**Hand-over note: visit to a plant-hire firm that rents machines to solar-farm builders**

They want a tracked robot that carries a pallet of solar modules along the rows and lays them on the racks. Lifting glass by hand costs their customers crews and injuries. Hirers change weekly, leave machines in the rain and drive into posts, so drives must come out on site with hand tools. We plan 100 machines a year.

- Module: 2,280 x 1,134 x 30 mm, 35 kg. A pallet holds 36, flat, on a base 1,650 x 1,130 x 190 mm, and weighs up to 15 kN. The surface it is set on may be 350 mm high at most while loading.
- Other loads up to 100 kg, held level. Their own tools have ISO 9409-1-125-6-M10 faces.
- Lay a module with its middle 2.2 m from the machine's centreline and 1.5 m above ground, within 5 mm. Racks are level to 25 degrees, worked from the low side.
- A held module must stay held if power fails.
- Loaded: mean ground pressure up to 75 kPa, 12 degree slopes, 1.2 km/h.
- 220 mm of clearance between the tracks when travelling.
- Their trailer takes 5.0 x 2.1 m, 3.1 m high and 5.5 t, without the pallet.
- 48 V battery, like the rest of their fleet: 4 hours' work, then recharged within 10 hours from a 380 V, 32 A five-pin IEC 60309 lead.
- Dust, mud, rain, up to 40 °C.
- People walk around it: stop functions to PL d, ISO 13849-1.
- Works cost: €180,000.

Our shop cuts, presses, machines, welds and paints metal. Foundries, forges, extruders, moulders, rubber and textile firms, and suppliers of drives and electronics are within reach.

The designer's answer:

**1. Put the pallet ahead of the tracks**

At 4.68 t the machine weighs 6.2 t with its pallet. A pallet over the tracks would start above the belts' upper run, at 407 mm, and miss the 350 mm loading height. So the platform hangs in front, the arm stands amidships, and battery and cabinet sit at the rear. The pallet acts 1.01 m ahead of the sprockets' foot: 15 kN x 1.01 m = 15 kN m. The empty machine resists with an estimated 35 kN m.

**2. Lower the platform for loading, raise it for driving**

The platform's surface lies at 496 mm and lowers 190 mm, to 306. A scissor table 200 mm high under its 81 mm depth would leave 25 mm of ground clearance. Two forks on roller rails run behind the platform instead, and their lower ends still clear the ground by 85 mm at the bottom of the stroke.

The pallet bends the shanks with 15 kN x 0.88 m = 13.2 kN m, about 17 with the platform's weight. Two shanks of 120 x 50 (50 cm³ each) then see about 170 MPa, so they are 42CrMo4. Runners 240 mm apart take about 38 kN each, of 142 kN static rating. The 25 kN electric cylinder lifts about 20.5 kN.

**3. Carry 6.2 t on soft ground, and keep the motors off it**

- Two 300 mm belts with 1.6 m on the ground give 61 kN / 0.96 m² = 63 kPa. Belts 230 wide would give 83 and miss the limit.
- The 12 degree slope takes 12.7 kN, and rolling about 4.3 kN. At a 0.15 m radius that is 1.3 kN m per track.
- A motor on the sprocket's axis would hang at 115 mm under the belly. An angle head turns it 45 degrees upward instead, and the middle 600 mm is clear to 258 mm.
- The angle heads stay low beside the tracks, behind short guards at 110 mm.
- The recoil springs are preloaded to 50 kN, above the 45 kN that peak drive torque puts on an idler.

**4. Reach the far rack and the top of the pallet**

A sliding beam on a 2.1 m wide machine would have to telescope, and would still need three wrist axes for tilted racks. A six-axis arm does both.

The wrist stands 405 mm above the module: 215 to the flange and 190 to the cups' lips. At a 1.5 m rack, with the 1,220 mm forearm level and the 1,150 mm link rising, it reaches 330 + 920 + 1,220 = 2,470 mm. Two links of 1,000 would reach 2,054 and miss.

A full pallet's top module needs 2,126 mm. With the platform raised the arm reaches 2,189 there, which leaves little room to lift. Lowered, it reaches 2,408, so the first modules are taken with the platform down.

**5. Give each axis its torque**

Needs are for 100 kg and a stretched arm, with estimated link masses.

| Axis | Needs, kN m | Rated, kN m |
|---|---|---|
| A1, on 12 degrees | 2.3 | 4.9 |
| A2 | 9.1 | 7.0, and up to 4.6 from a gas balancer |
| A3 | 3.2 | 4.9 |
| A4, A5 | 0.54 | 1.2, 0.9 |
| A6, module at 5 rad/s² | 0.19 | 0.62 |
| Track, slope / turning on the spot | 1.3 / 2.1 | 1.7, peak 3.4 |

A2's motor gives 35 N m x 250 = 8.8 kN m before losses. Without the balancer it would need a larger motor and reducer. Cycloidal reducers carry each joint on their own main bearings. The wrist has a second bearing opposite, rated 44 kN static. The link's hollow waist, about 250 x 156 with 17 mm walls, sees under 20 MPa at A2's 14 kN m peak.

The arm's motors run on 400 V from an inverter. At 48 V a 5.5 kW motor would draw 115 A through leads that bend at the joints, against about 9 A. The track motors have short leads and stay on 48 V.

**6. Hold the glass when the power fails**

Eight 108 mm cups with 100 mm lips pull 8 x 7,850 mm² x 80 kPa = 5,020 N. They form two circuits, the outer four and the inner four, so either holds a module about its middle: 2,510 N against 343 N. That is also 2.6 times a 100 kg load's 981 N, where twice is needed. Lips of 70 mm would give 1,230 N, only 1.25 times. Normally open suction valves and check valves keep the vacuum. Loads over 35 kg travel level and at quarter speed. A camera on the gripper corrects each placement.

**7. Keep rain out and cables whole**

- An orange fabric jacket covers the arm, and foam seals close the cabinet's joints.
- Bare louvres in the doors would let dust in, so a filter mat with a self-adhesive rim lies behind each column of them.
- Three filter fans move about 500 m³/h, which 1.3 kW of losses warm by 8 K.
- The arm's loom runs under the deck, through the hollow A1 and up the link. The strands for the wrist motors go on through the forearm.
- Gripper lines run in an outside conduit with a sprung 350 mm retractor.
- Jacket and conduit hold the work zone to A1 ±130, A4 ±90, A5 0 to 90 and A6 ±100 degrees.

**Making, at 100 a year**

The price aim rules out press and casting dies.

- Chassis, track frames, platform: S355 plate, bar and box section, cut, sawn and welded in jigs. The arm's seat is milled after welding.
- Skins: 2 and 3 mm DC01, laser-cut, folded or rolled. Louvres are made on the turret punch.
- Arm: seven ductile-iron sand castings with 1.5 degree draft, machined at the joints.
- Forks: flame-cut, with milled rail beds.
- Sprockets and idler wheels: laser-cut 450 HB plate.
- Shafts, hubs, pins: turned, or ground from bright bar.
- Gripper: sawn aluminium channel, welded, with folded 3 mm skins.
- Belt cover: printed in PA12. One a machine pays for no mould.
- Jacket, mats, seals: cut; the jacket is sewn.
- Bought: belts, rollers, track adjusters, wheel drives, servos, reducers, rails, lift cylinder, balancer, battery, controllers, vacuum plant, filter mats, sensors.

**Assembly and service**

1. Weld the chassis; bolt on the complete track units.
2. Fit platform, forks and lift, then track motors and guards from below.
3. Install battery and electrics; lower cabinet and hood over them.
4. Bolt down the arm's foot with eight M24, close the deck, then build the arm outward.
5. Fit the bench-tested gripper, then the jacket.

On site, four M12 screws free a motor guard, and four M8 then free motor and angle head as one.

**Check against the brief**

The change that the clearance requires is not yet in the model: it still has the low sprockets, angle heads, guards and flanges.

- Loading height: met, 306 mm.
- 15 kN pallet: to be load-tested.
- 100 kg: torque suffices by estimate; to be tested. Quarter speed is the trade-off. If one circuit fails, the other's 4 x 7,850 mm² x 80 kPa = 2,510 N is 2.6 times the load's 981 N, and still twice the load at 63 kPa.
- Tool face: met, six M10 on a 125 mm circle, with a 160 mm pilot and an 80 mm bore.
- Reach: met, 2.47 m. With the forearm level, racks from 25 degrees to level need A5 at 65 to 90 degrees, up to the work zone's edge. If the machine leans, the forearm can dip 10 degrees and still reach 2.26 m.
- 5 mm placement: to be tested.
- Holding without power: to be leak-tested.
- Ground pressure: met, 63 kPa mean. The pallet brings the weight to (35 - 15) / 61 = 0.33 m behind the sprockets' foot, so the front end presses far harder; that peak is still to be worked out for soft ground.
- Slope: torque met; stability to be calculated nose-down with the pallet on, where those 0.33 m shrink, and then to be tilt-tested.
- Speed: met. 18 teeth x 52.5 mm at 160 degrees/s is 1.5 km/h.
- Clearance: **missed** beside the tracks, where the guards hang at 110 mm and the beam flanges at 135; 258 mm over the middle 600. Before release the sprockets must rise by 110 mm with their angle heads and guards, each with a roller close behind it to hold the belt on the ground, and the flanges must clear 220 too. Up there heads and motors run into the chassis sides, the lift's mast plate and the floor, which must be redrawn around them; ground pressure and tipping then have to be worked out again.
- Trailer: met at 4.54 x 1.85 m, about 2.75 m high as parked, 4.68 t.
- Four hours: to be tested; 19.2 kWh allows a mean of 4.8 kW.
- Recharge: met, about 4 hours at 100 A plus the final taper.
- Heat, dust, rain: to be tested. The 8 K is to be measured with the doors' filter mats in place. The hood's louvres are bare: they need mats too, or a sealed vacuum pump and tilt sensor behind them.
- PL d: parts chosen for it; the whole chain is to be validated.
- Drives out on site: met for motor and angle head, eight screws a side. The planetary hub needs the belt off first; to be tested with hand tools. Not shown for the arm's motors and the lift cylinder: their brakes come out with them, so props for arm and platform must be designed.
- Cost: not costed; quotes and shop hours must be added up against the €180,000 before release. Die-free plate work, sand castings and bought drives serve it.

design.py (build123d, millimetres) builds the pieces and their assembly, and ends with product, the parts list, where each made piece names the folder of its shop programs. Its other words: bodies: what moves as one, the first standing still; joins: how the copies of a body hold; joints: a tree, each at 0 in the pose drawn; loops: pins that close a linkage; couples: gears, screws, belts and cables; cables: drawn only; order: each copy with the way it comes from, and how far; show: about six seconds of the product at work; carries: the load of its use; yearly: how many are made in a year; spec: the ratings, loads, sizes and flows of such a product; drives: what moves each axis; tools: tool points with their payload. Part 1 of 7:

FILE: design.py
"""Tracked robot that lays photovoltaic modules: crawler, lifting pallet platform, jacketed six-axis arm, eight-cup gripper."""

import functools
import math
import random
from bisect import bisect
from collections import defaultdict, namedtuple
from contextlib import contextmanager
from itertools import accumulate

from build123d import *


# ---------------------------------------------------------------- fasteners
PITCH = {3: 0.5, 4: 0.7, 5: 0.8, 6: 1, 8: 1.25, 10: 1.5, 12: 1.75, 16: 2, 20: 2.5, 24: 3}
CLEAR = {3: 3.4, 4: 4.5, 5: 5.5, 6: 6.6, 8: 9, 10: 11, 12: 13.5, 16: 17.5, 20: 22, 24: 25}
SPOT = {8: 15, 10: 18, 12: 22, 16: 28, 24: 46}  # spot faces under heads
# Cap screws are of class 12.9.
CAP_HEAD = {3: (5.5, 2.5), 4: (7, 3), 5: (8.5, 4), 6: (10, 5), 8: (13, 6), 10: (16, 8), 12: (18, 10), 16: (24, 14), 20: (30, 17)}  # across, key
BUTTON_HEAD = {5: (9.5, 2.75, 3), 6: (10.5, 3.3, 4), 10: (17.5, 5.5, 6)}  # across, high, key
HEXAGON = {6: (10, 4, 5.2), 16: (24, 10, 14.8), 20: (30, 12.5, 18), 24: (36, 15, 21.5)}  # across flats, bolt head, nut
KEY = {19: (6, 6, 3.5), 24: (8, 7, 4), 25: (8, 7, 4), 35: (10, 8, 5)}  # DIN 6885 by shaft: wide, high, sunk
DOWEL = {6: 16, 10: 24}  # length by diameter; half of it stands in each piece
RIVET_NUT = {5: (7, 11, 4), 6: (9, 12, 4), 10: (13, 18, 7)}  # hole, and as set: length, neck
CIRCLIP = {25: (23.9, 1.2, 3, 4.4, 1.9), 45: (42.5, 1.75, 4.7, 6.7, 7.5)}  # DIN 471 by shaft: groove, thick, back, lugs, grams
SET_SCREW, SET_SCREW_AT = 6, 12  # as long as it is thick; from the end of its hub
SEAT_PLAY, HUB_PLAY, GROOVE_PLAY = 0.1, 0.02, 0.1  # of a pilot, a keyed hub and a circlip
PRESS, SHAFT_PRESS = 0.02, 0.01  # N7 in a bearing's bore and P9 in a keyseat; k5 on a bearing's shaft
PIN_SLOT_PLAY, PIN_SLOT_ROOM, PIN_SLOT_LEAD = 0.05, 2, 0.5  # across a dowel's slot, along it, and at its mouth
LEAD_IN, EDGE_BREAK = 1, 0.4  # cut edges that a hand meets are broken before coating

# ---------------------------------------------------------------- tracks
TRACK_X = 600
BELT_W, BELT_LINKS, CARCASS, TREAD_H = 300, 80, 23, 22  # rubber track 300 x 52.5 x 80
CORD_DEPTH, TREAD_L, TREAD_GAP, WINDOW = 15, 60, 18, 30
HORN_IN, HORN_OUT, HORN_H, HORN_L = 17, 39, 18, 20
WHEEL_R, WHEEL_T, SPROCKET_TEETH, TOOTH_H = 135, 25, 18, 21
WHEEL_Z = TREAD_H + CARCASS + WHEEL_R
SPROCKET_Y, IDLER_Y, IDLER_R = 165, 1768, 150
IDLER_Z = TREAD_H + CARCASS + IDLER_R
ROLLER_D, ROLLER_L, ROLLER_WAIST, ROLLER_GROOVE = 100, 170, 58, 42
ROLLER_Z = TREAD_H + CARCASS + ROLLER_D / 2
ROLLER_YS = [450 + 200 * k for k in range(6)]
CARRIER_YS, CARRIER_Z = (1000, 1330), 312
IDLER_BEARING = (45, 85, 28)  # sealed spherical roller bearing 2209: bore, outside, wide
ROLLER_SHAFT_L, ROLLER_SHAFT_D, ROLLER_FLATS, ROLLER_BOLT, ROLLER_BOLT_X = 280, 40, 26, 12, 125
ROLLER_COLLAR = (66, 72, 88)  # holds the face seal: across, from, to
LUG_L, LUG_W, LUG_H, LUG_MITRE = 70, 30, 20, 20
FRAME_HALF, FRAME_T, FRAME_Z, FRAME_Y = 90, 20, (72, 270), (335, IDLER_Y + 70)
FRAME_TOP_Z, FRAME_TOP_T = 246, 12
FRAME_NOSE_R, ARCH_R, ARCH_Z, EAR_W, EAR_Z = 128, 35, 80, 100, 325
# The frame's nose is a closed box, whose top plate and web run forward in tongues between the ribs round the wheel drive: 125 MPa under the drive's peak pull, 195 under a stone's 70 kN.
WEB_Z, BOX_Y, DIAPHRAGM_YS, TONGUE_TIPS, TONGUE_WIDTHS = 152, 340, (357, 750), (260, 278), (20, 70)  # of top plate and web; at tip and root
DRIVE_RIB, DRIVE_RIB_SPAN, DRIVE_RIB_TAPER, DRIVE_RIB_SLOPES = (45, 20), (-12, 232), (12, 50), (12, 20)  # the upper and the lower one lean toward the first cross beam
IDLER_HUB_L, IDLER_HUB_D, IDLER_FLANGE, IDLER_FLANGE_T, IDLER_CIRCLE, IDLER_BORE = 120, 110, 170, 18, 140, 65
IDLER_SHAFT_L, IDLER_SHAFT_D, IDLER_FLATS, SLOT_PLAY, SLOT_Y = 260, 54, 36, 0.6, IDLER_Y - 55
GUIDE_Y, GUIDE_W, GUIDE_H = (IDLER_Y - 130, IDLER_Y + 60), 20, 15
# The recoil spring's 50 kN of preload stand above the 45 kN that the drive's peak torque puts on the idler; a stone in the track gives 70 kN at most.
# Its 10 working coils of 28 wire give 665 N/mm: 460 long free, 385 fitted and 330 solid, with 560 MPa at the preload and 790 at full recoil.
TENSION_Y, TENSION_BLOCK = 950, (2 * FRAME_HALF, 120, 25)
SPRING_D, SPRING_WIRE, SPRING_COILS, SPRING_FITTED, SPRING_SEAT = 125, 28, 12, 385, 15
SPRING_L = SPRING_FITTED + 2 * SPRING_SEAT
RAM_D, RAM_BORE, RECOIL, GREASE_WAY = 45, 50, 30, (1505, 70, 32)
SPRING_COVER_R, SPRING_COVER_T, SPRING_COVER_Z, SPRING_COVER_END = 100, 8, 172, 1585  # arches over the spring from plate to plate
YOKE_X, YOKE_ARM, YOKE_Y, YOKE_T = 78, 22, (-IDLER_R - 80, -IDLER_R - 15), 25  # from the idler's axis
DRIVE_PILOT, DRIVE_BACK, DRIVE_FLANGE, DRIVE_FLANGE_T, DRIVE_CIRCLE = 160, 25, 222, 20, 196  # planetary wheel drive
DRIVE_HUB, DRIVE_L, DRIVE_SPINDLE, DRIVE_SPINDLE_L, DRIVE_RATIO = 170, 215, 110, 110, 113
# The drive's first stage is a bevel pair in an angle head, whose neck slopes up to the rear and carries the motor above the belly.
BEVEL_X, BEVEL_SLOPE, BEVEL_REACH, BEVEL_RATIO = 345, 45, 190, 3  # the motor's axis, and how far its face lies from the sprocket's
BEVEL_CASE, BEVEL_NECK_D, BEVEL_STEM_D = (116, 76), 56, 76  # across, wide
BEVEL_SCREWS, BEVEL_FLAT = (-150, -80, 80, 150), 70  # degrees from the neck; the flange's flats pass under the chassis' side
CROWN_WHEEL, SUN_SHAFT_D, DRIVE_SLEEVE = (98, 14), 38, (7, 157)  # across, wide; the input gear from the motor's face

# ---------------------------------------------------------------- chassis
BELLY_Z, BELLY_END = 255, 1500  # the sides' lower edge, which sets the ground clearance
BEAM, BEAM_WALL, BEAM_Z, BEAM_YS = (160, 80), 10, BELLY_Z + 50, (550, *CARRIER_YS)  # between the sides
# The flanges reach down from the sides to the track frames, inside the belts' loops; a notch in each clears a carrier roller's lug.
BEAM_FLANGE_W, BEAM_FLANGE_Z, BEAM_NOTCH, BEAM_BOLTS, BEAM_BOLT_Z = 230, (135, 315), (90, 45), (180, 70), 195
CHASSIS_HALF, CHASSIS_T, CHASSIS_END = 415, 25, 2900
FLOOR_Z, FLOOR_T, FLOOR_HALF, FLOOR_END = 590, 15, 712, 2932
TUB_Z, TUB_Y, TRAY_T = 300, (1750, 2650), 10
MAST_Y, MAST_T, MAST_Z, MAST_TAB = 104, 25, (262, 690, 858), 90
MAST_SEAT, MAST_TOOLING = (110, 2), [(x, z) for x in (-350, -120, 120, 350) for z in (300, 520)]  # the welding jig holds the plate by the runners' milled seats
MAST_RIB = (80, 20)  # behind the lower runners
BULKHEAD_T, BULKHEAD_WAY = 20, (70, 360)
PEDESTAL_L, PEDESTAL_T, PEDESTAL_WAY, FLOOR_WINDOW = 840, 40, 160, 790
PEDESTAL_SEAT, PEDESTAL_DRAIN, PEDESTAL_TOOLING = (760, 3), 25, [(x, y) for x in (-330, -110, 110, 330) for y in (-400, 400)]  # milled after welding
ARM_PLUG, ARM_PLUG_Y, ARM_PLUG_SCREWS = (80, 140, 100), 1570, (104, 100)
ARM_LOOM_Z = 380  # between the third cross beam and the pedestal
GUSSET, GUSSET_YS = (240, 135, 12), (700, 1000, 1300, 1600, 1900, 2200)
SILL, SILL_WALL = 40, 4
GUARD_X, GUARD_Y, GUARD_Z, GUARD_T, GUARD_R = (300, CHASSIS_HALF + 10), (92, 260), 110, 6, 10
# A short guard beside each track covers the angle head. Guard and rib are screwed on as one; with them off, motor and angle head draw out inboard.
GUARD_RIB_T, GUARD_RIB_WAIST, GUARD_LUG, GUARD_LUG_SCREWS = 12, (338, 248), (50, 72, 15), (32, 36)  # the lug's screws: before the beam, apart
GUARD_EAR, GUARD_EAR_Z, GUARD_EAR_SCREWS = (120, 80), 235, [(-38, 58), (38, 58)]
TAIL = [(TUB_Y[1], TUB_Z), (TUB_Y[1] + 20, TUB_Z + 60), (CHASSIS_END, FLOOR_Z - 90), (CHASSIS_END, FLOOR_Z - FLOOR_T)]  # the sides' rear edge
TAIL_R, BATTERY_COVER_T, BATTERY_COVER_SCREWS = 20, 4, (-90, 0, 90)
FLOOR_WAYS, WAY_D = [(-160, 490), (160, 490), (BULKHEAD_WAY[0], 1850), (360, 2731), (270, 2731)], 70  # cable ways

# ---------------------------------------------------------------- platform and lift
PLATFORM_HALF, PLATFORM_Y, PLATFORM_Z = 850, (-1570, -170), 415
TUBE_W, TUBE_H, TUBE_WALL, TUBE_R, PLATE_T, MAT_T, VENT_D = 50, 70, 4, 5, 8, 3, 7
PLATFORM_TOP = PLATFORM_Z + TUBE_H + PLATE_T
STRINGER_YS = (-1100, -650)
TONGUE_HALF, TONGUE_Y, MAT_EDGE, MAT_NOTCH = 540, -45, 6, (-335, -990)
# The rated pallet bends each shank with 170 MPa, and pulls on each upper runner with 38 kN, which four rail screws share.
FORK_X, FORK_T, SHANK_Y, SHANK_Z, HEEL_R = 230, 120, (8, 58), (275, 860), 30
SHANK_TOOLING = [(22, 308), (22, 788), (-200, 450), (-500, 450)]  # clear of the heel and of the fibres in tension
TIE_Z, TIE_T = (280, 405, 450), 15  # it is welded to the shanks' tails only
LIFT_STROKE, LIFT_PINS, LIFT_PIN_D, LIFT_EYE_W, LIFT_BARREL = 190, (395, 825), 20, 26, 76
LIFT_Y = (SHANK_Y[0] + TIE_T + MAST_Y) / 2
LIFT_WAY = (127, 700, 40)  # of the lift's cable
CLEVIS_R, CLEVIS_T, CLEVIS_FOOT, CLEVIS_HOLE, CLEVIS_GAP = 26, 15, 66, 20.2, LIFT_EYE_W + 1
RAIL_W, RAIL_H, RAIL_WAIST, RAIL_PITCH, RAIL_SCREWS = 34, 29, 25, 40, 15  # roller rail 35
RUNNER_ZS, RUNNER_L, RUNNER_W, RUNNER_H, RUNNER_HOLES = (352, 592), 152, 100, 48, (82, 62)
STOP_X, STOP_W, STOP_H, STOP_Y, STOP_D, STOP_T, STOP_PLATE_T = -578, 436, 330, -1517, 106, 5, 10
STOP_STUDS = [(x, z) for x in (-168, -42, 42, 168) for z in (36, 144, 252)]
STOP_SCREWS = [(x, 308) for x in (-180, -60, 60, 180)] + [(x, z) for x in (-198, 198) for z in (60, 160, 260)]
FRONT_STOP_Z, STOP_WINDOW, STOP_WAY = 198, (-150, -60, 160, 236), (-720, STOP_Y + STOP_D / 2)  # a stop button in the block's left wall, a hand hole under its cover, and the lead's way
SHIELD_HALF, SHIELD_FOOT, SHIELD_H, SHIELD_SCREWS = 355, 48, 55, [(x, TONGUE_Y - 32) for x in (-325, -110, 110, 325)]
BLOCK_W, BLOCK_WALL, BLOCK_R, CAP_T, COVER_T = 100, 5, 8, 5, 3
BACK_BLOCK_X, BACK_BLOCK_Y, BACK_BLOCK_H = 395, -197, 180
SIDE_BLOCK_Y, SIDE_BLOCK_Z, SIDE_BLOCK_H = (-522, -108), 570, 200
BACK_SCREWS = [(x, z) for x in (-192, 192) for z in (-65, 65)]
SIDE_STUDS = [(y, z) for y in (-135, 0, 135) for z in (-58, 58)]
SIDE_SCREWS = [(y, z) for y in (-188, 188) for z in (-78, -26, 26, 78)]
PEG_AT, PEG_D, PEG_TIP, PEG_L, PEG_STUD, PEG_PAD = (-645, -1450), 54, 42, 160, 20, (100, 120, 20)
EYE_Y, EYE_SIZE = -640, (80, 45, 12)

# ---------------------------------------------------------------- hood, deck and cabinet
BODY_HALF, SKIN, PANEL_T, BODY_R = 710, 3, 2, 37
DECK_Z, APRON_Z, HOOD_END, DECK_START = 870, 545, 858, 872
CABINET_Y, CABINET_Z = (1950, 2930), 1565
SILL_SCREW_Z, PANEL_SCREW_Z = FLOOR_Z + SILL / 2, 838
SEAL_T, SEAL_GAP, SEAM_SEAL_T, DOOR_SEAL_W = 3, 2, 20, 12  # closed-cell foam, drawn as cut and squeezed by a third
WALL_HOLE, HATCH_PITCH, COVER_R, COVER_EDGE = 7.5, 230, 40, 15
BOW, BOW_LEG, HOOD_BOW_YS, DECK_BOW_YS, DECK_RIB_X = (40, 6), 25, (290, 570, HOOD_END), (878, 1696), 412
PARTITION_WAYS, DOOR_STIFFENER, DOOR_STIFFENER_Y = [(BULKHEAD_WAY[0], 710), (625, 690), (625, 785)], (20, 20, 2, 3, 760), 52
LOUVRE = (60, 14, 6)  # long, wide, high
FRONT_VENT, FRONT_VENT_Z, FRONT_LOUVRES = (900, 208, 45), 692, (84, 40, 8, 3, -24)  # pitches, counts, height of the middle row
FRONT_VENT_SCREWS = [(x, z) for x in (-300, 0, 300) for z in (-92, 92)] + [(-436, 0), (436, 0)]
GLAND_AT, GLAND_HOLE = (-358, 53), 20.5
HOOD_SCREWS = [(x, 520) for x in (-692, 692)]  # they blank the threads for the hood's lifting eyes
SIDE_VENT_Y, SIDE_COVER_Z, SIDE_LOUVRES = (50, 846), (595, 853), (92, 40, 6, 3, -14)
SIDE_VENT_YS, SIDE_PANEL_Y, SIDE_PANEL_YS, CABINET_SCREW_YS = (160, 448, 736), (884, 1936), (1040, 1410, 1780), (2100, 2455, 2810)
RIM_T, RIM_W, TURRET_R = 6, 26, 392
DECK_SCREWS = [(692, y) for y in (960, 1260, 1560, 1860)] + [(x, y) for x in (230, 520) for y in (886, 1936)]
DOOR_MID, DOOR_W, DOOR_Z, DOOR_GAP, DOOR_LAP, MULLION = 2455, 423, (680, 1515), 2, 15, 44
DOOR_LOUVRES, LOCK_Y, LOCK_Z, LOCK_HOLE, HINGE_ZS, HINGE_D = (105, 40, 3, 5, -277), 52, 1087, 22.5, (800, 1370), 12
DOOR_FILTER = (76, 190, 10)  # a mat behind each column of a door's louvres: wide, high, thick
# Three fans blow in low at the left, some 500 m3/h against their filters and the outlets' mats, so that 1.3 kW of losses warm the air by 8 K.
Filter = namedtuple("Filter", "grille cut screws proud depth")
FRONT_FILTER, FRONT_FILTER_AT = Filter(204, 177, 190, 5, 25), (-188, 1400)
FAN, SIDE_FANS = Filter(255, 224, 240, 60, 60), [(u, -235) for u in (280, 0, -280)]  # in the side hatch
OUTLET, OUTLETS = FAN._replace(proud=5, depth=25), [(350, 1385), (70, 1385), (-370, 1150)]  # in the rear wall
LIDAR_AT, AERIAL_AT, ROOF_CIRCLE, ROOF_WAY = (217, 2100), (-365, 2100), 104, 24
STOP_BUTTONS, RESET_AT, BUTTON_HOLE = [(-560, 1380), (560, 1380)], (-460, 1380), 22.3  # on the rear wall
INLET_AT, INLET_CUT, INLET_SCREWS = (-540, 800), 62, 60  # IEC 60309 32 A five-pin inlet
INTERLOCK_AT, INTERLOCK_M, INTERLOCK_HEX, INTERLOCK_BACK = (INLET_AT[0], INLET_AT[1] + 55), 12, 17, 35  # the open lid of a coupler on the inlet presses its plunger
BEACON_AT = (-330, 1420)  # on the rear wall
SIDE_HATCH, SIDE_HATCH_AT, REAR_HATCH, REAR_HATCH_AT, HATCH_LAP = (840, 770), (2440, 1055), (440, 540), (30, 930), 35
EARTH_BOSS, EARTH_LUG = (25, 12), (18, 5.5, 1.7)  # across, high; reach, tube, palm
FLOOR_EARTHS, CABINET_EARTH, DOOR_EARTH, WALL_EARTH = [(490, 2880), (60, 2880), (610, 2880)], (660, 900), (360, 1200), (440, 1200)
READER_AT, READER_FRAME, READER_SCREWS = (-425, 66), (138, 88, 50), 100
SCANNER_AT, SCANNER_WAY = (630, 2390), (580, 2390)
RACK_X, RACK_Y, RACK_Z, RACK_FOOT, RACK_T = 200, (1990, 2890), 1510, 70, 4  # mounting panel
RACK_FOOT_YS, RACK_STAY_YS, RACK_LIP, RACK_WAYS = (2050, 2440, 2830), (2010, 2515, 2870), 40, [(2430, 690), (2695, 710)]
RACK_TIE, RACK_TIE_DROP, RACK_TIE_YS = (40, 5), 26, (2080, 2330, 2560, 2820)  # an angle from wall to wall holds the panel's top

# bought electrics and vacuum plant: long, wide, high, screw, the sockets' sizes (one a pole on 48 V power), middle on the floor (x, y) or on the panel (y, z)
Unit = namedtuple("Unit", "l w h screw sockets at")
ARM_CONTROLLER = Unit(560, 480, 700, 10, [30] * 10 + [20, 14], [(-310, 2260)])
INVERTER = Unit(520, 290, 620, 10, [30] * 3, [(-310, 2730)])
DRIVE_CONTROLLER = Unit(190, 220, 75, 6, [22, 22, 38] + [14] * 5, [(160, 330), (-190, 330), (-540, 330)])
DRIVE_FUSES = Unit(80, 250, 90, 6, [22, 22, 14, 14, 22, 22, 30, 30], [(490, 320)])
VACUUM_PUMP = Unit(300, 160, 200, 8, [30] * 2, [(330, 700)])
VACUUM_TANK = Unit(460, 200, 215, 8, [30] * 2, [(-330, 700)])
TILT_SENSOR = Unit(60, 50, 28, 5, [12], [(-560, 500)])
CHARGER = Unit(330, 200, 130, 6, [30, 22, 22, 14], [(2650, 880)])
CONVERTER = Unit(200, 130, 60, 6, [20] * 2, [(2700, 1100)])
FUSE_BLOCK = Unit(50, 140, 45, 6, [20, 14, 14, 14, 14], [(2505, 1090)])
COMPUTER = Unit(230, 220, 80, 6, [20] * 7, [(2680, 1340)])
VEHICLE_CONTROLLER = Unit(190, 170, 50, 6, [14] * 8, [(2160, 1378)])
DISTRIBUTION_BOX = Unit(200, 350, 110, 6, [35, 35, 22, 22, 14, 14, 18, 30, 30, 30, 30], [(2150, 810)])
CONTACTOR = Unit(80, 190, 85, 6, [30, 30, 30, 30, 14], [(2090, 1085), (2320, 1085)])
SAFETY_RELAY = Unit(100, 132, 110, 6, [18, 18, 14, 14, 14], [(2380, 1253)])
RADIO_STOP = Unit(100, 110, 50, 6, [14] * 2, [(2420, 1380)])
SAFETY_SCANNER = Unit(90, 100, 45, 6, [16], [(525, 2875), (-525, 2875)])  # under the floor's rear corners
SCANNER_HEAD, SCANNER_WAYS, SCANNER_PAD = (88, 55), [(635, 2760), (-635, 2760)], (-995, 160, 10)  # a third one hangs on a pad under the platform: middle, long, thick
FLOOR_UNITS = (ARM_CONTROLLER, INVERTER, DRIVE_CONTROLLER, DRIVE_FUSES, VACUUM_PUMP, VACUUM_TANK, TILT_SENSOR)
RACK_UNITS = (CHARGER, CONVERTER, FUSE_BLOCK, COMPUTER, VEHICLE_CONTROLLER, DISTRIBUTION_BOX, CONTACTOR, SAFETY_RELAY, RADIO_STOP)
EAR, EAR_T, SOCKET_L = 24, 4, 18
BATTERY, BATTERY_Y, BATTERY_SCREWS = (780, 700, 250), 2280, (680, 560)
BOARD_T, STANDOFF_H = 1.6, 12
STOP_BOARD, STOP_BOARD_AT, VALVE_BOARD, VALVE_BOARD_AT, BOARD_INSET = (228, 80), (2170, 1240), (90, 60), (340, 110), 5
STOP_PLUGS, VALVE_PLUGS, PLUG_H = [(x, y) for y in (-29, 29) for x in range(-84, 85, 28)], [(-17, -21), (17, -21), (-17, 21)], 10

# ---------------------------------------------------------------- arm, all under the jacket
ARM_Y, FOOT_Z = 1280, 455
SHOULDER_OUT, SHOULDER_UP, LINK_L, ELBOW_UP, FOREARM_L, FLANGE_L = 330, 645, 1150, 115, 1220, 215
POSE = dict(A1=0, A2=-100.5, A3=103, A4=1.2, A5=83, A6=2)
# The ranges are the arm's own. With jacket and gripper on, the controller's work zone holds A1 to +-130, A4 to +-90, A5 to 0..90 and A6 to +-100.
# In that zone the conduit draws 120 of its retractor's 350; beyond it, the retractor's switch stops the arm before the conduit is taut.
LIMITS = dict(A1=(-185, 185), A2=(-140, -5), A3=(-120, 168), A4=(-350, 350), A5=(-125, 125), A6=(-350, 350))
DRAFT, STOCK, SEAT_L, PILOT_DEPTH = 1.5, 4, 40, 3
RECESS_D, RECESS_DEPTH = 18, 6  # at the holes by which heavy pieces are screwed to the mill's table

Servo = namedtuple("Servo", "frame length pilot circle screw shaft reach socket")
MAIN_SERVO = Servo(180, 250, 114.3, 200, 12, 35, 75, 28)
ROLL_SERVO = Servo(130, 230, 110, 145, 8, 24, 55, 23)
WRIST_SERVO = Servo(100, 190, 95, 115, 8, 19, 55, 20)
TRACK_SERVO = Servo(130, 280, 110, 145, 8, 24, 55, 40)
SERVO_FLANGE, SERVO_PILOT_L, SERVO_SOCKET, CENTRE_GEAR_W = 14, 4, 10, 18

# z = 0 is the back of the case's flange; case and ring: bolt circle, thread, count; sleeve: the input gear from, to
# zero: where the output's notch lies; a gauge drops into it and into the case's at A1, A4, A6 = 0, A2 = -90 and A3, A5 = 90
Reducer = namedtuple("Reducer", "flange thick body back nose rise out bore offset case ring sleeve shaft ratio zero input_bearing", defaults=(0, None))
BASE_REDUCER = Reducer(485, 35, 420, 20, 70, 120, 360, 100, 160, (452, 12, 16), (300, 16, 12), (-60, 19), 35, 200, -20)
SHOULDER_REDUCER = Reducer(395, 40, 353, 100, 15, 70, 315, 0, 0, (374, 12, 16), (240, 16, 12), (-150, -40), 35, 250)
ELBOW_REDUCER = Reducer(325, 35, 284, 78, 10, 60, 250, 0, 0, (304, 10, 16), (190, 16, 10), (-220, -30), 35, 220)
ROLL_REDUCER = Reducer(250, 25, 200, 55, 0, 40, 180, 50, 62, (228, 10, 12), (145, 12, 8), (-80, -26), 25, 150, -90, (40, 52, 7))
WRIST_REDUCER = Reducer(189, 20, 160, 5, 40, 70, 148, 0, 0, (175, 8, 12), (125, 10, 18), (-5, 40), 19, 126, 0, (35, 55, 10))
INPUT_GEAR, ZERO_NOTCH = {19: 35, 24: 38, 25: 40, 35: 49}, (6, 2)  # across, by shaft; wide, deep
INPUT_COLLAR = 41
TOOL_FLANGE = (160, 80, 8)  # ISO 9409-1-125-6-M10: outside pilot, centring bore, their length

BASE_W, BASE_CORNER, BASE_FOOT_T, BASE_H, BASE_CONE, BASE_WALL, BASE_TOP_T, BASE_WAY = 750, 110, 40, 195, (300, 222), 24, 40, 110
FOOT_BOLTS = [(a * x, b * y) for x, y in ((330, 200), (200, 330)) for a in (-1, 1) for b in (-1, 1)]
FOOT_PINS, FOOT_PIN, FOOT_PIN_DEPTH = [(-330, 0), (330, 0)], (20, 50), 27
COLUMN_Z = BASE_H + BASE_REDUCER.rise
COLUMN_A2 = (-SHOULDER_OUT, SHOULDER_UP - COLUMN_Z)
TABLE_R, TABLE_T, BASE_MOTOR_TURN, COLUMN_WAY = 262, 70, -BASE_REDUCER.zero, 84
DRUM_R, DRUM_X, TOWER_X, HORN_X, COLUMN_WALL = 214, (-110, 60), (-55, 56), (-55, 8), 24
TOWER = [(-246, 30, 0), (-62, 30, 0), (-62, 200, 60), (-135, 420, 40), (-330, 330, 0), (-385, 135, 30)]
TOWER_ROOM = [(-222, 84, 25), (-88, 84, 20), (-88, 200, 40), (-150, 340, 20), (-330, 300, 20), (-335, 150, 20)]
HORN = [(-200, 200, 0), (-100, 30, 0), (250, 30, 0), (300, 170, 200), (600, 615, 52), (-200, 470, 0)]
HORN_WINDOW = [(-52, 50, 12), (160, 50, 40), (420, 500, 25), (-20, 420, 40)]
CRANK_R, CRANK_ANGLE, ANCHOR_R, BALANCER_X, BALANCER_D, BALANCER_L, EYE_W, EYE_R = 260, 15, 840, -106, 90, 500, 26, 30
PIN_D, PIN_FOOT, PIN_FOOT_D, PIN_SPIGOT, PIN_THREAD, PIN_BOSS, ACCESS_D = 36, 33, 58, 10, 44, 80, 36
LINK_X, LINK_PART, LINK_R, LINK_WAIST, LINK_WALL, LINK_ROUND = (-361, -205), -283, (195, 160), 125, 17, 28
LINK_FACE_X, HUB_GRIP, HUB_LIP, LINK_WINDOWS, LINK_WAYS, LINK_WAY_D = -180, 40, 14, (280, 230), (262, 925), 60
LID_LAP, LID_RISE = 20, 4
HOUSING_R, HOUSING_X, HOUSING_Y, HOUSING_WALL, NECK_R, NECK_FLANGE, NECK_FLANGE_T, NECK_PILOT = 180, (-120, 120), (-230, 215), 22, 112, 260, 28, 184
NECK_CIRCLE, NECK_SEAT, ROLL_PAD, HOUSING_WAY = (228, 10, 12), 24, 150, (168, 56)
WRIST_BACK = 370
FOREARM_END = FOREARM_L - WRIST_BACK - ROLL_REDUCER.rise
FOREARM_D, FOREARM_WALL, FOREARM_ROOT, BELL_L = (196, 190), 12, 102, 72
COUPLING_D, COUPLING_L, KEY_L = 55, 96, 40
# The steady bearing leaves the roll shaft a longest span of 540: it whirls at 10,000 rpm, and runs at 4,500.
STEADY_T, STEADY_BEARING, STEADY_COLLAR, STEADY_PIN, STEADY_TOOLING, CABLE_TUBE = 15.5, (25, 47, 12), 14, (0, 82), [(-60, 20), (60, 20)], (48, 2)
# The forearm seats on its flange alone: its spigot stops short of the steady plate, and an O-ring between them holds the plate on its ledge.
NECK_O_RING, STEADY_REBATE = (175, 3), (176, 1.8)  # inside, cord; across, deep
FORK_IN, FORK_OUT, FORK_R, FORK_HALF_H, FORK_BACK_T, FORK_WINDOW, FORK_WAY = 101, 118, 104, 96, 24, 138, 110
PULLEY_TEETH, PULLEY_PITCH, PULLEY_X, PULLEY_W, BELT_CENTRES, WRIST_BELT_W = (28, 40), 5, 147, 24, 234.8, 20  # HTD 640-5M-20
MOTOR_PLATE, MOTOR_PLATE_SCREWS, GUARD_SCREW_YS, BELT_COVER_X, BELT_COVER_WALL = (156, 140, 8), (128, 112), (112, 142), 178, 3
AXLE_PILOT, AXLE_FLANGE, AXLE_FLANGE_T, AXLE_CIRCLE = 60, 110, 10, (86, 8, 4)
AXLE_BEARING, AXLE_BEARING_X, AXLE_TIP = (25, 52, 23), -78, 4  # sealed spherical roller bearing 2205, its outer face, and the axle's end beyond it
HEAD_R, HEAD_PLATE, HEAD_IN, HEAD_X, HEAD_CHEEKS, HEAD_TOP, HEAD_GRIP = 97, (-145, -110), 51, (-74, 68), (40, 80), 37, 11
AXLE_SEAT = (AXLE_BEARING[1] + HUB_PLAY, -HEAD_X[0] - HEAD_IN)  # across, and through the cheek: the reducer alone sets the head along A5
HEAD_BOLTS = [a + turn for a in (0, 180) for turn in (-20, 0, 20)]
HEAD_PIN_R, HEAD_PIN_ANGLES = 45, (-60, -120)
STAY_X, STAY_D = -157, 20
COLUMN_STAYS = [(238, 135), (375, 350)]
SADDLE_X, SADDLE_Z, SADDLE_T, SADDLE_TOP, SADDLE_FOOT, CONDUIT_D = -65, 450, 8, (120, 100), (196, 66, 96), 48
# The conduit slides through the saddle, and a sprung carriage under the elbow's hood takes up its slack
RETRACTOR_FOOT, RETRACTOR_SCREWS, RETRACTOR_BEND, RETRACTOR_SLOPE = (116, 96, 10), (44, 76), 36, 24
RETRACTOR_RAIL, RETRACTOR_X, RETRACTOR_STROKE, RETRACTOR_STOP, CARRIAGE_L, CARRIAGE_WALL = (24, 40), -45, 350, 20, 50, 6

# ---------------------------------------------------------------- gripper; z = 0 is the tool flange
GRIPPER, GRIPPER_R, GRIPPER_DROP = (1740, 840), 30, 60
CHANNEL, CHANNEL_Y, CHANNEL_X, CHANNEL_L = (100, 50, 5), 297, 130, 1680
GRIPPER_FLOOR = SKIN - GRIPPER_DROP
GRIPPER_TOP = GRIPPER_FLOOR + CHANNEL[0]
CUP_XS, CUP_Y, CUP_D, CUP_H, CUP_DROP = (-780, -260, 260, 780), 325, 108, 48, 130
STEM_D, STEM_SLEEVE, STEM_L, STEM_STROKE, STEM_HOLE = 11, 16, 26, 25, 16.5
PAN_HOLE, PAN_ACCESS, PAN_DRAIN = 19, 22, 7  # round a stem, under a flange screw, and for rain
TOOL_PLATE, LID_HOLE_R, LID_SCREW_XS, HOSE_WAY, HOSE_Z = (300, 20), 105, (30, 430, 820), 25, 20
FEED_WAY, CROSS_WAY_Y, CROSS_HOSE_Y, CAMERA_WAY = (-205, -10, 48), 220, 180, (12, 12)
CROSS_WAYS = [way * y for y in (CROSS_WAY_Y, CROSS_HOSE_Y) for way in (1, -1)]
BRACKET_W, BRACKET_L, BRACKET_T, BRACKET_H, BRACKET_Z, BRACKET_RIB_X, BRACKET_BOLTS = 180, 235, 8, 72, -3, 48, (150, 36)
BRACKET_BOSS, BRACKET_BOLT_Z, BRACKET_WAY = (20, 60), -9, 22
CAMERA, CAMERA_Y, CAMERA_SCREWS = (78, 90, 26), 170, 56
POST_AT, POST_H, POST_D, POST_FOOT, POST_SCREWS, POST_WAY, POST_BORE = (-120, -322), 230, 54, (132, 64), 112, 32, 44
SHELF_X, SHELF_W, SHELF_Z, SHELF_T = 340, 240, -42, 5
VALVES = Unit(150, 150, 60, 5, [14] * 7, [(SHELF_X, -60)])
RANGE_SENSOR_AT, RANGE_SENSOR_HOLE, CLIP_SCREW_AT = (-368, -7), 30.5, (-320, -27)  # the screw holds the clip of the sensor's lead
PAN_SCREW_XS = (-520, 0, 520)
GROMMETS = {"Camera grommet": (CAMERA_WAY[1], SKIN), "Post grommet": (POST_WAY, CHANNEL[2]), "Partition grommet": (WAY_D, SKIN), "Bulkhead grommet": (WAY_D, BULKHEAD_T), "Pedestal grommet": (PEDESTAL_WAY, PEDESTAL_T - PEDESTAL_SEAT[1]),
            "Floor grommet": (WAY_D, FLOOR_T), "Sensor grommet": (HOSE_WAY, FLOOR_T), "Platform grommet": (HOSE_WAY, PLATE_T), "Panel grommet": (WAY_D, RACK_T), "Hose grommet": (HOSE_WAY, CHANNEL[2]), "Feed grommet": (FEED_WAY[2], CHANNEL[2])}  # hole, wall

# ---------------------------------------------------------------- jacket
# Each link has panels of its own, set to a fixed shape over a block instead of hanging loose
# A panel's rows: place along it, its two hems across, its height, where the crown lies, fullness (2 an ellipse), gathers, pleats.
CLOTH_T, HEM = 1, 4
SKIRT_Z, BONNET_DROP, APRON_R, APRON_DROP = 877, 92, 388, 27
SKIRT = [(-157, -580, 585, 555, 60, 5, 12, 0), (15, -580, 585, 555, 60, 5.4, 14, 0), (75, -580, 400, 485, -150, 4.2, 14, 0), (170, -565, 290, 405, -240, 3.4, 14, 0), (270, -545, 150, 345, -310, 3.2, 10, 0),
         (330, -515, 100, 305, -310, 2.8, 2, 0), (420, -455, 0, 215, -230, 2.8, 2, 0), (492, -385, -105, 160, -200, 2.8, 2, 0), (500, -340, -160, 12, -250, 2.4, 0, 0)]
SLEEVE = [(-212, -40, 40, 10, 0, 3, 0, 0), (-204, -62, 62, 190, 0, 4, 0, 0), (-180, -110, 114, 210, 0, 5, 0, 10), (-140, -154, 166, 224, 0, 5, 0, 14), (-70, -195, 238, 232, 0, 5, 0, 16), (0, -207, 304, 236, 0, 5, 3, 16), (66, -218, 338, 236, 0, 5, 3, 20),
          (190, -208, 315, 226, 0, 5, 4, 16), (230, -200, 300, 215, 0, 5, 4, 0), (420, -172, 300, 196, 0, 4.5, 4, 0), (720, -158, 330, 184, 0, 4.5, 6, 0), (960, -184, 300, 196, 0, 5, 4, 0),
          (1150, -192, 210, 200, 0, 5, 6, 0), (1260, -155, 160, 190, 0, 5, 8, 0), (1325, -80, 80, 176, 0, 4, 4, 0), (1338, -35, 35, 10, 0, 3, 0, 0)]
SLEEVE_FRONT = (420, 830)  # the loose panel between the two flat ones
HOOD = [(-266, -70, 520, 330, 200, 3.6, 8, 0), (-200, -270, 515, 410, 120, 2.5, 10, 0), (-120, -420, 495, 480, 0, 1.9, 8, 0), (-55, -450, 480, 552, -40, 1.7, 3, 0), (50, -420, 450, 552, -40, 1.7, 3, 0),
        (105, -330, 410, 480, -15, 1.8, 4, 0), (200, -220, 330, 310, 60, 2.6, 6, 0), (350, -100, 240, 250, 55, 3.5, 6, 0), (465, -40, 150, 225, 55, 3.9, 3, 0), (484, 35, 75, 12, 55, 2.5, 0, 0)]
CUFF = [(-841, -140, 140, 140, 0, 2, 16, 0), (-770, -146, 146, 165, 0, 2, 8, 0), (-700, -140, 140, 150, 0, 2, 22, 0), (-600, -146, 146, 165, 0, 2, 8, 0), (-450, -146, 146, 160, 0, 2, 8, 0), (-267, -146, 146, 150, 0, 2.3, 4, 0)]
BONNET = [(-128, -50, 50, 5, 0, 2.5, 0, 0), (-122, -100, 100, 104, 0, 2, 2, 0), (-105, -134, 126, 134, 0, 2, 3, 0), (-75, -164, 136, 162, 0, 2, 4, 0), (-40, -188, 146, 186, 0, 2, 4, 0), (20, -188, 150, 186, 0, 2, 5, 0),
          (70, -188, 152, 186, 0, 2, 22, 0), (130, -190, 156, 212, 0, 2, 10, 0), (210, -190, 158, 198, 0, 2, 8, 0), (290, -188, 160, 186, 0, 2, 16, 0), (373, -165, 160, 165, 0, 2, 14, 0)]
BONNET_SLOT = (99, 135)  # in which the wrist's head swings under its visor: half width, end
VISOR = [(-87, -122, 122, 133, 0, 2.3, 4, 0), (-45, -126, 126, 138, 0, 2.3, 5, 0), (45, -126, 126, 138, 0, 2.3, 5, 0), (96, -122, 122, 135, 0, 2.3, 4, 0)]
VISOR_DROP, VISOR_FOOT = 138, (55, 90, 130, 45)  # from the head's axis to tongue, flap and edge; half the tongue
SNOUT = [(-440, -33, 33, 31, 0, 1.9, 10, 0), (-410, -52, 52, 52, 0, 2, 18, 0), (-350, -80, 80, 72, 0, 2, 16, 0), (-267, -80, 80, 68, 0, 2.2, 6, 0)]
SIDE_OPENINGS = (310, 252)  # radii in which the link's crank and cables swing
# A gaiter bridges each of the two joints. It is sewn to one side, and its corded free hem wipes on the flat panel opposite; the shoulder's ends where the skirt's flap hangs open.
GAITER_X, GAITER_W, GAITER_LAP = LINK_X[1] + CLOTH_T, 45, 14
ELBOW_GAITER = [(x, -258, 258, 254, 0, 2, 8, 0) for x in (0, GAITER_W)]
SHOULDER_GAITER_R, SHOULDER_GAITER_END, SLEEVE_EAR = 335, -560, [(-20, -227), (228, -245)]
ZIP_T, FLAP_LAP = 8, 15
TAPE_W, TAPE_LINE, TAPE_FACETS = 38, [(-152, 425), (-85, 215, 260), (62, 95)], (7, 24)  # the hook tape's lower edge across the skirt's front; the rows and columns under it

# ================================================================ features that the pieces share
LOW = (Align.CENTER, Align.CENTER, Align.MIN)
SIDES = (1, -1)


def polar(r, degrees):
    return r * math.cos(math.radians(degrees)), r * math.sin(math.radians(degrees))


def ring(diameter, count, start=None):
    """Spots on a bolt circle, straddling the axes unless a start angle is given."""
    return [polar(diameter / 2, (180 / count if start is None else start) + 360 * k / count) for k in range(count)]


def corners(across, up, middle=(0, 0)):
    return [(middle[0] + a * across / 2, middle[1] + b * up / 2) for a in SIDES for b in SIDES]


def moved(spots, middle):
    return [(u + middle[0], v + middle[1]) for u, v in spots]


def across(x, y=0, z=0, way=1):
    """The plane that looks along way * X, with its own y up."""
    return Plane((x, y, z), (0, way, 0), (way, 0, 0))


def along(y, x=0, z=0, way=-1):
    """The plane that looks along way * Y, with its own y up."""
    return Plane((x, y, z), (-way, 0, 0), (0, way, 0))


def level(z, x=0, y=0, way=1):
    return Plane((x, y, z), (1, 0, 0), (0, 0, way))


def outline(points, inset=0):
    """The face of a polygon (x, y, corner radius), counter-clockwise, drawn in by inset."""
    spots, turns = [Vector(p[0], p[1]) for p in points], []
    for k, here in enumerate(spots):
        a, b = (here - spots[k - 1]).normalized(), (spots[(k + 1) % len(spots)] - here).normalized()
        hand, inward = math.copysign(1, a.cross(b).Z), Vector(-a.Y - b.Y, a.X + b.X)
        here = here + inward * (inset / (1 + a.dot(b)))
        r = points[k][2] if len(points[k]) > 2 else 0
        r = max(r - hand * inset, 2) if r else 0
        half = math.acos(min(a.dot(b), 1)) / 2
        turns.append((here - a * r * math.tan(half), here + (b - a).normalized() * r * (1 / math.cos(half) - 1), here + b * r * math.tan(half)) if r else (here,))
    edges = []
    for turn, following in zip(turns, turns[1:] + turns[:1]):
        edges += [Edge.make_three_point_arc(*turn)] if len(turn) > 1 else []
        edges += [Edge.make_line(turn[-1], following[0])] if (following[0] - turn[-1]).length > 1e-4 else []
    return Face(Wire(edges))


def box_outline(x0, x1, y0, y1, r=0):
    return outline([(x0, y0, r), (x1, y0, r), (x1, y1, r), (x0, y1, r)])


def runs(circles):
    """For circles (x, y, radius) that a band wraps counter-clockwise, hollow where the radius is negative: centre, radius, and the angles at which it meets and leaves each."""
    leaves = [math.degrees(math.atan2(y1 - y0, x1 - x0) - math.acos((r0 - r1) / math.hypot(x1 - x0, y1 - y0))) for (x0, y0, r0), (x1, y1, r1) in zip(circles, circles[1:] + circles[:1])]
    return [(Vector(x, y), r, leaves[k - 1], leaves[k - 1] + (leaves[k] - leaves[k - 1]) % math.copysign(360, r)) for k, (x, y, r) in enumerate(circles)]


def band(circles, out=0):
    arcs = [[middle + Vector(polar(r + out, a)) for a in (meet, (meet + leave) / 2, leave)] for middle, r, meet, leave in runs(circles)]
    return [edge for arc, following in zip(arcs, arcs[1:] + arcs[:1]) for edge in (Edge.make_three_point_arc(*arc), Edge.make_line(arc[-1], following[0]))]


def wrapped(circles, inset=0):
    return Face(Wire(band(circles, -inset)))


def strip(points, t):
    """The section of a sheet that is folded along points (x, y, inner radius); the sheet lies to the left of them."""
    spots, inner = [Vector(p[0], p[1]) for p in points], []
    ways = [(b - a).normalized() for a, b in zip(spots, spots[1:])]
    for here, a, b in zip(spots, ways[:1] + ways, ways + ways[-1:]):
        inner.append(here + Vector(-a.Y - b.Y, a.X + b.X) * (t / (1 + a.dot(b))))
    left = [a.cross(b).Z > 0 for a, b in zip(ways[:1] + ways, ways + ways[-1:])]
    radii = [p[2] if len(p) > 2 else 0 for p in points]
    one = [(p.X, p.Y, r and r + t * turn) for p, r, turn in zip(spots, radii, left)]
    other = [(p.X, p.Y, r and r + t * (not turn)) for p, r, turn in zip(inner, radii, left)]
    return outline(one + other[::-1])


def rod(plane, d, z0, z1, spot=(0, 0), d1=None):
    """A cylinder, or a cone to d1, that stands on a plane from z0 to z1."""
    low = Plane(plane.from_local_coords((*spot, min(z0, z1))), plane.x_dir, plane.z_dir)
    if d1 is None:
        return Solid.make_cylinder(d / 2, abs(z1 - z0), low)
    return Solid.make_cone(*((d / 2, d1 / 2) if z0 < z1 else (d1 / 2, d / 2)), abs(z1 - z0), low)


def block(x0, x1, y0, y1, z0, z1):
    return Solid.make_box(abs(x1 - x0), abs(y1 - y0), abs(z1 - z0), Plane((min(x0, x1), min(y0, y1), min(z0, z1))))


def turned(profile, plane=Plane.XY):
    """The solid that a profile (r, z) sweeps about the plane's normal."""
    return plane * Solid.revolve(Face(Wire.make_polygon([(r, 0, z) for r, z in profile])), 360, Axis.Z)


def drilled(plane, spots, d, depth, above=0):
    add([rod(plane, d, -depth, above, spot) for spot in spots], mode=Mode.SUBTRACT)


def cleared(plane, spots, m, depth):
    drilled(plane, spots, CLEAR[m], depth)

def tapped(plane, spots, m, depth, blind=False):
    """Threads at the major diameter; a blind one is drilled four pitches deeper."""
    drilled(plane, spots, m, depth)
    if blind:
        drilled(plane, spots, round((m - PITCH[m]) * 20) / 20, depth + 4 * PITCH[m])


def tooling_holes(plane, spots, depth):
    """Their screws' heads lie below the face that is milled."""
    cleared(plane, spots, 8, depth)
    add([turned([(0, 0), (RECESS_D / 2, 0), (RECESS_D / 2, -RECESS_DEPTH), (0, -RECESS_DEPTH - 0.3 * RECESS_D)], plane.shift_origin(plane.from_local_coords(spot))) for spot in spots], mode=Mode.SUBTRACT)


def seat(plane, d, depth, spot=(0, 0)):
    """A bored seat with its lead-in."""
    add(rod(plane, d, -depth, 0, spot), mode=Mode.SUBTRACT)
    add(rod(plane, d, -LEAD_IN, 0, spot, d + 2 * LEAD_IN), mode=Mode.SUBTRACT)


def faced(plane, d, spot=(0, 0), stock=3 * STOCK):
    add(rod(plane, d, 0, stock, spot), mode=Mode.SUBTRACT)


def drafted(plane, points, z0, z1, inset=0, round_by=0, form=outline):
    """A cast body whose outline is widest on the plane and falls off with the draft to z0 and z1."""
    slope = math.tan(math.radians(DRAFT))
    levels = [z0, 0, z1] if z0 < 0 < z1 else [z0, z1]
    body = Solid.make_loft([plane.offset(z) * form(points, inset + abs(z) * slope).outer_wire() for z in levels], True)
    if round_by:
        ends = body.faces().sort_by(Axis(plane.origin, plane.z_dir))
        body = body.fillet(round_by, [*ends[0].edges(), *ends[-1].edges()])
    return body


def boss(plane, d, z0, z1, spot=(0, 0)):
    """A cast boss, d across at z1, that grows with the draft toward z0."""
    return rod(plane, d + 2 * abs(z1 - z0) * math.tan(math.radians(DRAFT)), z0, z1, spot, d)


def louvre_spots(field, middle=0):
    across_pitch, up_pitch, columns, rows, height = field
    return [(middle + (i - (columns - 1) / 2) * across_pitch, height + (j - (rows - 1) / 2) * up_pitch) for j in range(rows) for i in range(columns)]


def louvres(spots):
    """Hoods pressed out of a panel that lies on z = 0, open toward -y."""
    l, w, h = LOUVRE
    a, b, c, d, e, f = (-l / 2, -w / 2, 0), (l / 2, -w / 2, 0), (l / 2, w / 2, 0), (-l / 2, w / 2, 0), (h - l / 2, -w / 2, h), (l / 2 - h, -w / 2, h)
    hood = Solid(Shell([Face(Wire.make_polygon(side)) for side in ((a, d, c, b), (a, b, f, e), (b, c, f), (c, d, e, f), (d, a, e))]))
    add([Pos(x, y, PANEL_T) * hood for x, y in spots])
    add([Pos(x, y) * hood for x, y in spots], mode=Mode.SUBTRACT)


def tube(w, h, wall, r, length, mitres=(0, 0)):
    """Box section along x, w across y and h high, centred; a mitred end is longest on the -y side."""
    with BuildPart() as part:
        with BuildSketch(Plane.YZ):
            RectangleRounded(w, h, r)
            RectangleRounded(w - 2 * wall, h - 2 * wall, r - wall, mode=Mode.SUBTRACT)
        extrude(amount=length / 2, both=True)
        for end, mitre in zip((-1, 1), mitres):
            if mitre:
                split(bisect_by=Plane((end * length / 2, -w / 2, 0), z_dir=(end, 1, 0)), keep=Keep.BOTTOM)
    return part.part


def keyway(shaft, z0, z1):
    """The bore of a hub, with its keyway toward +x."""
    w, h, sunk = KEY[shaft]
    add([rod(Plane.XY, shaft + HUB_PLAY, z0, z1), block(0, shaft / 2 + h - sunk + 0.3, -w / 2, w / 2, z0, z1)], mode=Mode.SUBTRACT)


def set_screw_top(shaft, z0=0):
    """In a hub that starts at z0, a quarter turn from the key."""
    return along(shaft / 2 + SET_SCREW, z=z0 + SET_SCREW_AT, way=1)


def set_screw_hole(shaft, z0=0):
    drilled(set_screw_top(shaft, z0), [(0, 0)], SET_SCREW, SET_SCREW + 2, 20)


def keyseat(shaft, z, length):
    w, sunk = KEY[shaft][0] - PRESS, KEY[shaft][2]
    add(Solid.extrude(Plane((shaft / 2 - sunk, 0, z), (0, 0, 1), (1, 0, 0)) * box_outline(-length / 2, length / 2, -w / 2, w / 2, w / 2), (w, 0, 0)), mode=Mode.SUBTRACT)


def servo_screws(servo):
    return ring(servo.circle, 4)


def circle_of(pattern):
    return ring(pattern[0], pattern[2])


def output_holes(reducer):
    return ring(reducer.ring[0], reducer.ring[2], 0)


def case_pins(pattern, angle=0):
    """The dowel that clocks a flange, between two of its screws: spots, diameter."""
    return [polar(pattern[0] / 2, angle)], 10 if pattern[1] > 8 else 6


def output_pins(reducer, flip=(1, 1)):
    """Likewise on a reducer's output; flip: how the piece that faces it sees them. The wrist's two also carry its torque."""
    spots = [polar(HEAD_PIN_R, a) for a in HEAD_PIN_ANGLES] if reducer is WRIST_REDUCER else [polar(reducer.ring[0] / 2, 180 / reducer.ring[2])]
    return [(flip[0] * u, flip[1] * v) for u, v in spots], 10


def dowel_depth(d):
    return DOWEL[d] / 2 + 2


def dowelled(plane, spots, d, play=0, depth=None):
    drilled(plane, spots, d + play, depth or dowel_depth(d))


def slotted(plane, spots, d, depth=None, room=PIN_SLOT_ROOM):
    """A reducer is centred by its pilot, and its dowel only clocks it: the dowel's slot points to the plane's origin."""
    r, lead = (d + PIN_SLOT_PLAY) / 2, PIN_SLOT_LEAD
    slot = box_outline(-r - room / 2, r + room / 2, -r, r, r)
    for u, v in spots:
        mouth = plane.location * Pos(u, v) * Rot(Z=math.degrees(math.atan2(v, u)))
        add(mouth * Solid.extrude(slot, (0, 0, -(depth or dowel_depth(d)))), mode=Mode.SUBTRACT)
        add(mouth * Pos(0, 0, -lead) * Solid.extrude_taper(slot, (0, 0, lead), -45), mode=Mode.SUBTRACT)


def break_edges(*rims):
    chamfer(list(dict.fromkeys(edge for rim in rims for edge in rim.edges())), EDGE_BREAK)


def flat_sides(part):
    faces = part.faces().sort_by(Axis.Z)
    return faces[0], faces[-1]


def break_outline(part):
    """On both sides of a flat piece."""
    break_edges(*(side.outer_wire() for side in flat_sides(part)))


def cut_faces(part, t):
    """The faces of a folded sheet that the beam has cut."""
    return part.faces().filter_by(GeomType.PLANE).filter_by(lambda face: any(abs(edge.length - t) < 1e-3 for edge in face.edges()))


def unit_screws(unit, middle=(0, 0)):
    return corners(unit.l + EAR, unit.w - EAR, middle)


def socket_spots(unit):
    """Where the keyed sockets stand on a unit's +x end: across, up."""
    gap = min((unit.w - EAR - 14 - sum(unit.sockets)) / len(unit.sockets), 40)
    ends = list(accumulate(d + gap for d in unit.sockets))
    return [(end - (d + gap + ends[-1]) / 2, min(0.62 * unit.h, 120)) for d, end in zip(unit.sockets, ends)]


def board_screws(size, middle=(0, 0)):
    """A long board has two more posts between its rows of plugs."""
    return corners(size[0] - 2 * BOARD_INSET, size[1] - 2 * BOARD_INSET, middle) + moved([(0, way * size[1] / 5) for way in SIDES if size[0] > 2 * size[1]], middle)


# ================================================================ standard parts
def shank(d, length):
    add(turned([(0, 0), (d / 2, 0), (d / 2, 0.6 - length), (d / 2 - 0.6, -length), (0, -length)]))


def socket(key, top, depth):
    extrude(level(top) * outline([polar(key / math.sqrt(3), 60 * k) for k in range(6)]), -depth, mode=Mode.SUBTRACT)


def hexagon(flats, z0, z1):
    r = flats / math.sqrt(3)
    edge = (r - flats / 2) * 0.8
    return Solid.extrude(level(z0) * outline([polar(r, 60 * k) for k in range(6)]), (0, 0, z1 - z0)) & turned([(0, z0), (flats / 2, z0), (r + 0.1, z0 + edge), (r + 0.1, z1 - edge), (flats / 2, z1), (0, z1)])


def make_cap_screw(d, length):
    head, key = CAP_HEAD[d]
    with BuildPart() as part:
        Cylinder(head / 2, d, align=LOW)
        chamfer(part.edges().group_by(Axis.Z)[-1], d / 12)
        socket(key, d, 0.55 * d)
        shank(d, length)
    return part.part


def make_button_screw(d, length):
    head, high, key = BUTTON_HEAD[d]
    with BuildPart() as part:
        add(turned([(0, 0), (head / 2, 0), (head / 2, 0.15 * high), (0.45 * head, 0.42 * high), (0.35 * head, 0.78 * high), (0.22 * head, high), (0, high)]))
        socket(key, high, 0.6 * high)
        shank(d, length)
    return part.part


def make_hexagon_bolt(d, length):
    with BuildPart() as part:
        add(hexagon(HEXAGON[d][0], 0, HEXAGON[d][1]))
        shank(d, length)
    return part.part


def make_nut(d):
    with BuildPart() as part:
        add(hexagon(HEXAGON[d][0], 0, HEXAGON[d][2]))
        Hole(d / 2)
    return part.part


def make_lock_nut_m20():
    flats, _, high = HEXAGON[20]
    with BuildPart() as part:
        add([hexagon(flats, 0, high), rod(Plane.XY, flats - 1.8, high, high + 6, d1=flats - 6)])
        Hole(10)
    return part.part


def make_set_screw(d, length):
    with BuildPart() as part:
        shank(d, length)
        socket(d / 2, 0, 0.4 * d)
    return part.part


def rivet_holes(plane, spots, m, depth):
    drilled(plane, spots, RIVET_NUT[m][0], depth)


def make_rivet_nut(m):
    # Its thin head sinks into the hole's edge, and its neck folds behind the wall
    d, length, neck = RIVET_NUT[m]
    with BuildPart() as part:
        add(turned([(m / 2 + 0.5, 0), (d / 2, 0), (d / 2, 0.4 - length), (d / 2 - 0.4, -length), (m / 2, -length), (m / 2, -neck), (m / 2 + 0.5, -neck)]))
    return part.part


def make_circlip(shaft):
    d, t, back, lug, _ = CIRCLIP[shaft]
    with BuildPart() as part:
        with BuildSketch():
            with Locations((0, 0.2 * back)):
                Circle(d / 2 + 0.8 * back)
            add(box_outline(-1.4 * lug, 1.4 * lug, -d, 0))
            Circle(d / 2 + lug, mode=Mode.INTERSECT)
            Circle(d / 2, mode=Mode.SUBTRACT)
            add(box_outline(-0.45 * lug, 0.45 * lug, -d, 0), mode=Mode.SUBTRACT)
            with Locations([polar((d + lug) / 2, way * 16 - 90) for way in SIDES]):
                Circle(0.225 * lug, mode=Mode.SUBTRACT)  # for the pliers
        extrude(amount=t)
    return part.part


def make_earth_lug():
    """The wire leaves toward -y."""
    reach, d, t = EARTH_LUG
    with BuildPart() as part:
        extrude(outline([(-5, -11), (5, -11), (5, 5, 4.5), (-5, 5, 4.5)]), t)
        add(rod(along(-9, z=d / 2 + 0.1), d, 0, reach - 9))
        drilled(level(t), [(0, 0)], 6.4, t)
    return part.part


def make_sleeve_part(outside, bore, length):
    """Washers, bearing rings and other plain rings."""
    with BuildPart() as part:
        Cylinder(outside / 2, length, align=LOW)
        Hole(bore / 2)
    return part.part


def bearing_split(bearing):
    return bearing[0] + 0.32 * (bearing[1] - bearing[0])


def make_inner_ring(bearing):
    return make_sleeve_part(bearing_split(bearing), bearing[0], bearing[2])


def make_outer_ring(bearing):
    return make_sleeve_part(bearing[1], bearing_split(bearing) + 0.2, bearing[2])


def make_dowel_pin(d, length):
    with BuildPart() as part:
        Cylinder(d / 2, length, align=LOW)
        chamfer(part.edges().filter_by(GeomType.CIRCLE), d / 10)
    return part.part


def make_key(shaft, length):
    w, h, _ = KEY[shaft]
    with BuildPart() as part:
        with BuildSketch():
            SlotOverall(length, w)
        extrude(amount=h)
    return part.part


def make_standoff():
    with BuildPart() as part:
        add(hexagon(7, 0, STANDOFF_H))
        shank(4, 6)
        drilled(level(STANDOFF_H), [(0, 0)], 4, 8)
    return part.part


def make_grommet(d, t):
    """For a hole of d in a wall of t: a flange on one side, a barb on the other."""
    r, lip = d / 2, min(4, d / 10)
    with BuildPart() as part:
        add(turned([(r - lip, lip), (r + 1.5 * lip, lip), (r + 1.5 * lip, 0), (r, 0), (r, -t), (r + 0.75 * lip, -t), (r, -t - lip), (r - lip, -t - lip)]))
    return part.part


def make_blanking_plug():
    r = PAN_ACCESS / 2
    with BuildPart() as part:
        add(turned([(0, 1), (r, 1), (r + 2, 0), (r, 0), (r, -SKIN), (r + 0.8, -SKIN), (r - 1, -SKIN - 2), (r - 2, -SKIN - 2), (r - 2, 0), (0, 0)]))
    return part.part


# ================================================================ bought drives
def servo_stations(servo):
    """Where the motor case and the brake end, behind the flange."""
    return -0.66 * servo.length, -0.85 * servo.length


def servo_socket(servo):
    """One keyed socket takes an arm motor's, brake's and encoder's leads; on a track motor it takes the three phases alone."""
    return across(servo.frame / 2 + SERVO_SOCKET, z=max(-0.79 * servo.length, servo_stations(servo)[1] + servo.socket / 2 + 1))


def feedback_socket(servo):
    """For a track motor's brake and encoder."""
    return across(0.26 * servo.frame + SERVO_SOCKET, z=-0.92 * servo.length)


def make_servo_housing(servo):
    end, r = servo_stations(servo)[0], servo.frame / 2 - 1
    with BuildPart() as part:
        with BuildSketch():
            RectangleRounded(servo.frame, servo.frame, 0.1 * servo.frame)
        extrude(amount=-SERVO_FLANGE)
        fins = [(r - cut, end * (0.25 + 0.1 * k + step)) for k in range(6) for cut, step in ((0, 0), (3, 0), (3, 0.04), (0, 0.04))]
        add(turned([(0, 0), (r, 0), *fins, (r, end), (0, end)]))
        Cylinder(servo.pilot / 2, SERVO_PILOT_L, align=LOW)
        add(rod(Plane.XY, 2 * r - 16, end + 10, -SERVO_FLANGE - 6), mode=Mode.SUBTRACT)
        Hole(servo.shaft / 2 + 0.1)
        cleared(Plane.XY, servo_screws(servo), servo.screw, SERVO_FLANGE)
    return part.part


def make_servo_stator(servo):
    with BuildPart() as part:
        add(rod(Plane.XY, servo.frame - 18, servo_stations(servo)[0] + 20, -SERVO_FLANGE - 16))
        drilled(Plane.XY, [(0, 0)], 0.56 * servo.frame + 1.6, servo.length)
    return part.part


def make_servo_rotor(servo):
    (end, brake_end), (w, h, sunk) = servo_stations(servo), KEY[servo.shaft]
    with BuildPart() as part:
        add(rod(Plane.XY, servo.shaft, brake_end + 1, servo.reach))
        add(rod(Plane.XY, 0.56 * servo.frame, end + 11, -SERVO_FLANGE - 7))
        add(block(0, servo.shaft / 2 + h - sunk, -w / 2, w / 2, servo.reach - 32, servo.reach - 3))
    return part.part


def make_servo_brake(servo):
    end, brake_end = servo_stations(servo)
    with BuildPart() as part:
        add(rod(Plane.XY, servo.frame - 8, brake_end, end))
        add(rod(servo_socket(servo), servo.socket, -2 * SERVO_SOCKET, 0))
        drilled(Plane.XY, [(0, 0)], servo.shaft + 0.6, servo.length)
    return part.part


def make_servo_encoder(servo):
    with BuildPart() as part:
        add(rod(Plane.XY, 0.52 * servo.frame, -servo.length, servo_stations(servo)[1]))
        chamfer(part.edges().group_by(Axis.Z)[0], 4)
        if servo is TRACK_SERVO:
            add(rod(feedback_socket(servo), 16, -2 * SERVO_SOCKET, 0))
    return part.part


def reducer_stations(gear):
    """Floor of the case's cavity, the output's collar, and the radii between which the main bearings lie."""
    floor = gear.sleeve[1] if gear.offset else 12 - gear.back
    return floor, gear.rise - 2 * gear.ring[1] - 2, 0.42 * gear.out, gear.out / 2 + 3


def centre_gear(gear):
    """Across the gear that lies round a hollow reducer's bore and meshes with the input gear."""
    return 2 * gear.offset - INPUT_GEAR[gear.shaft] - 0.4
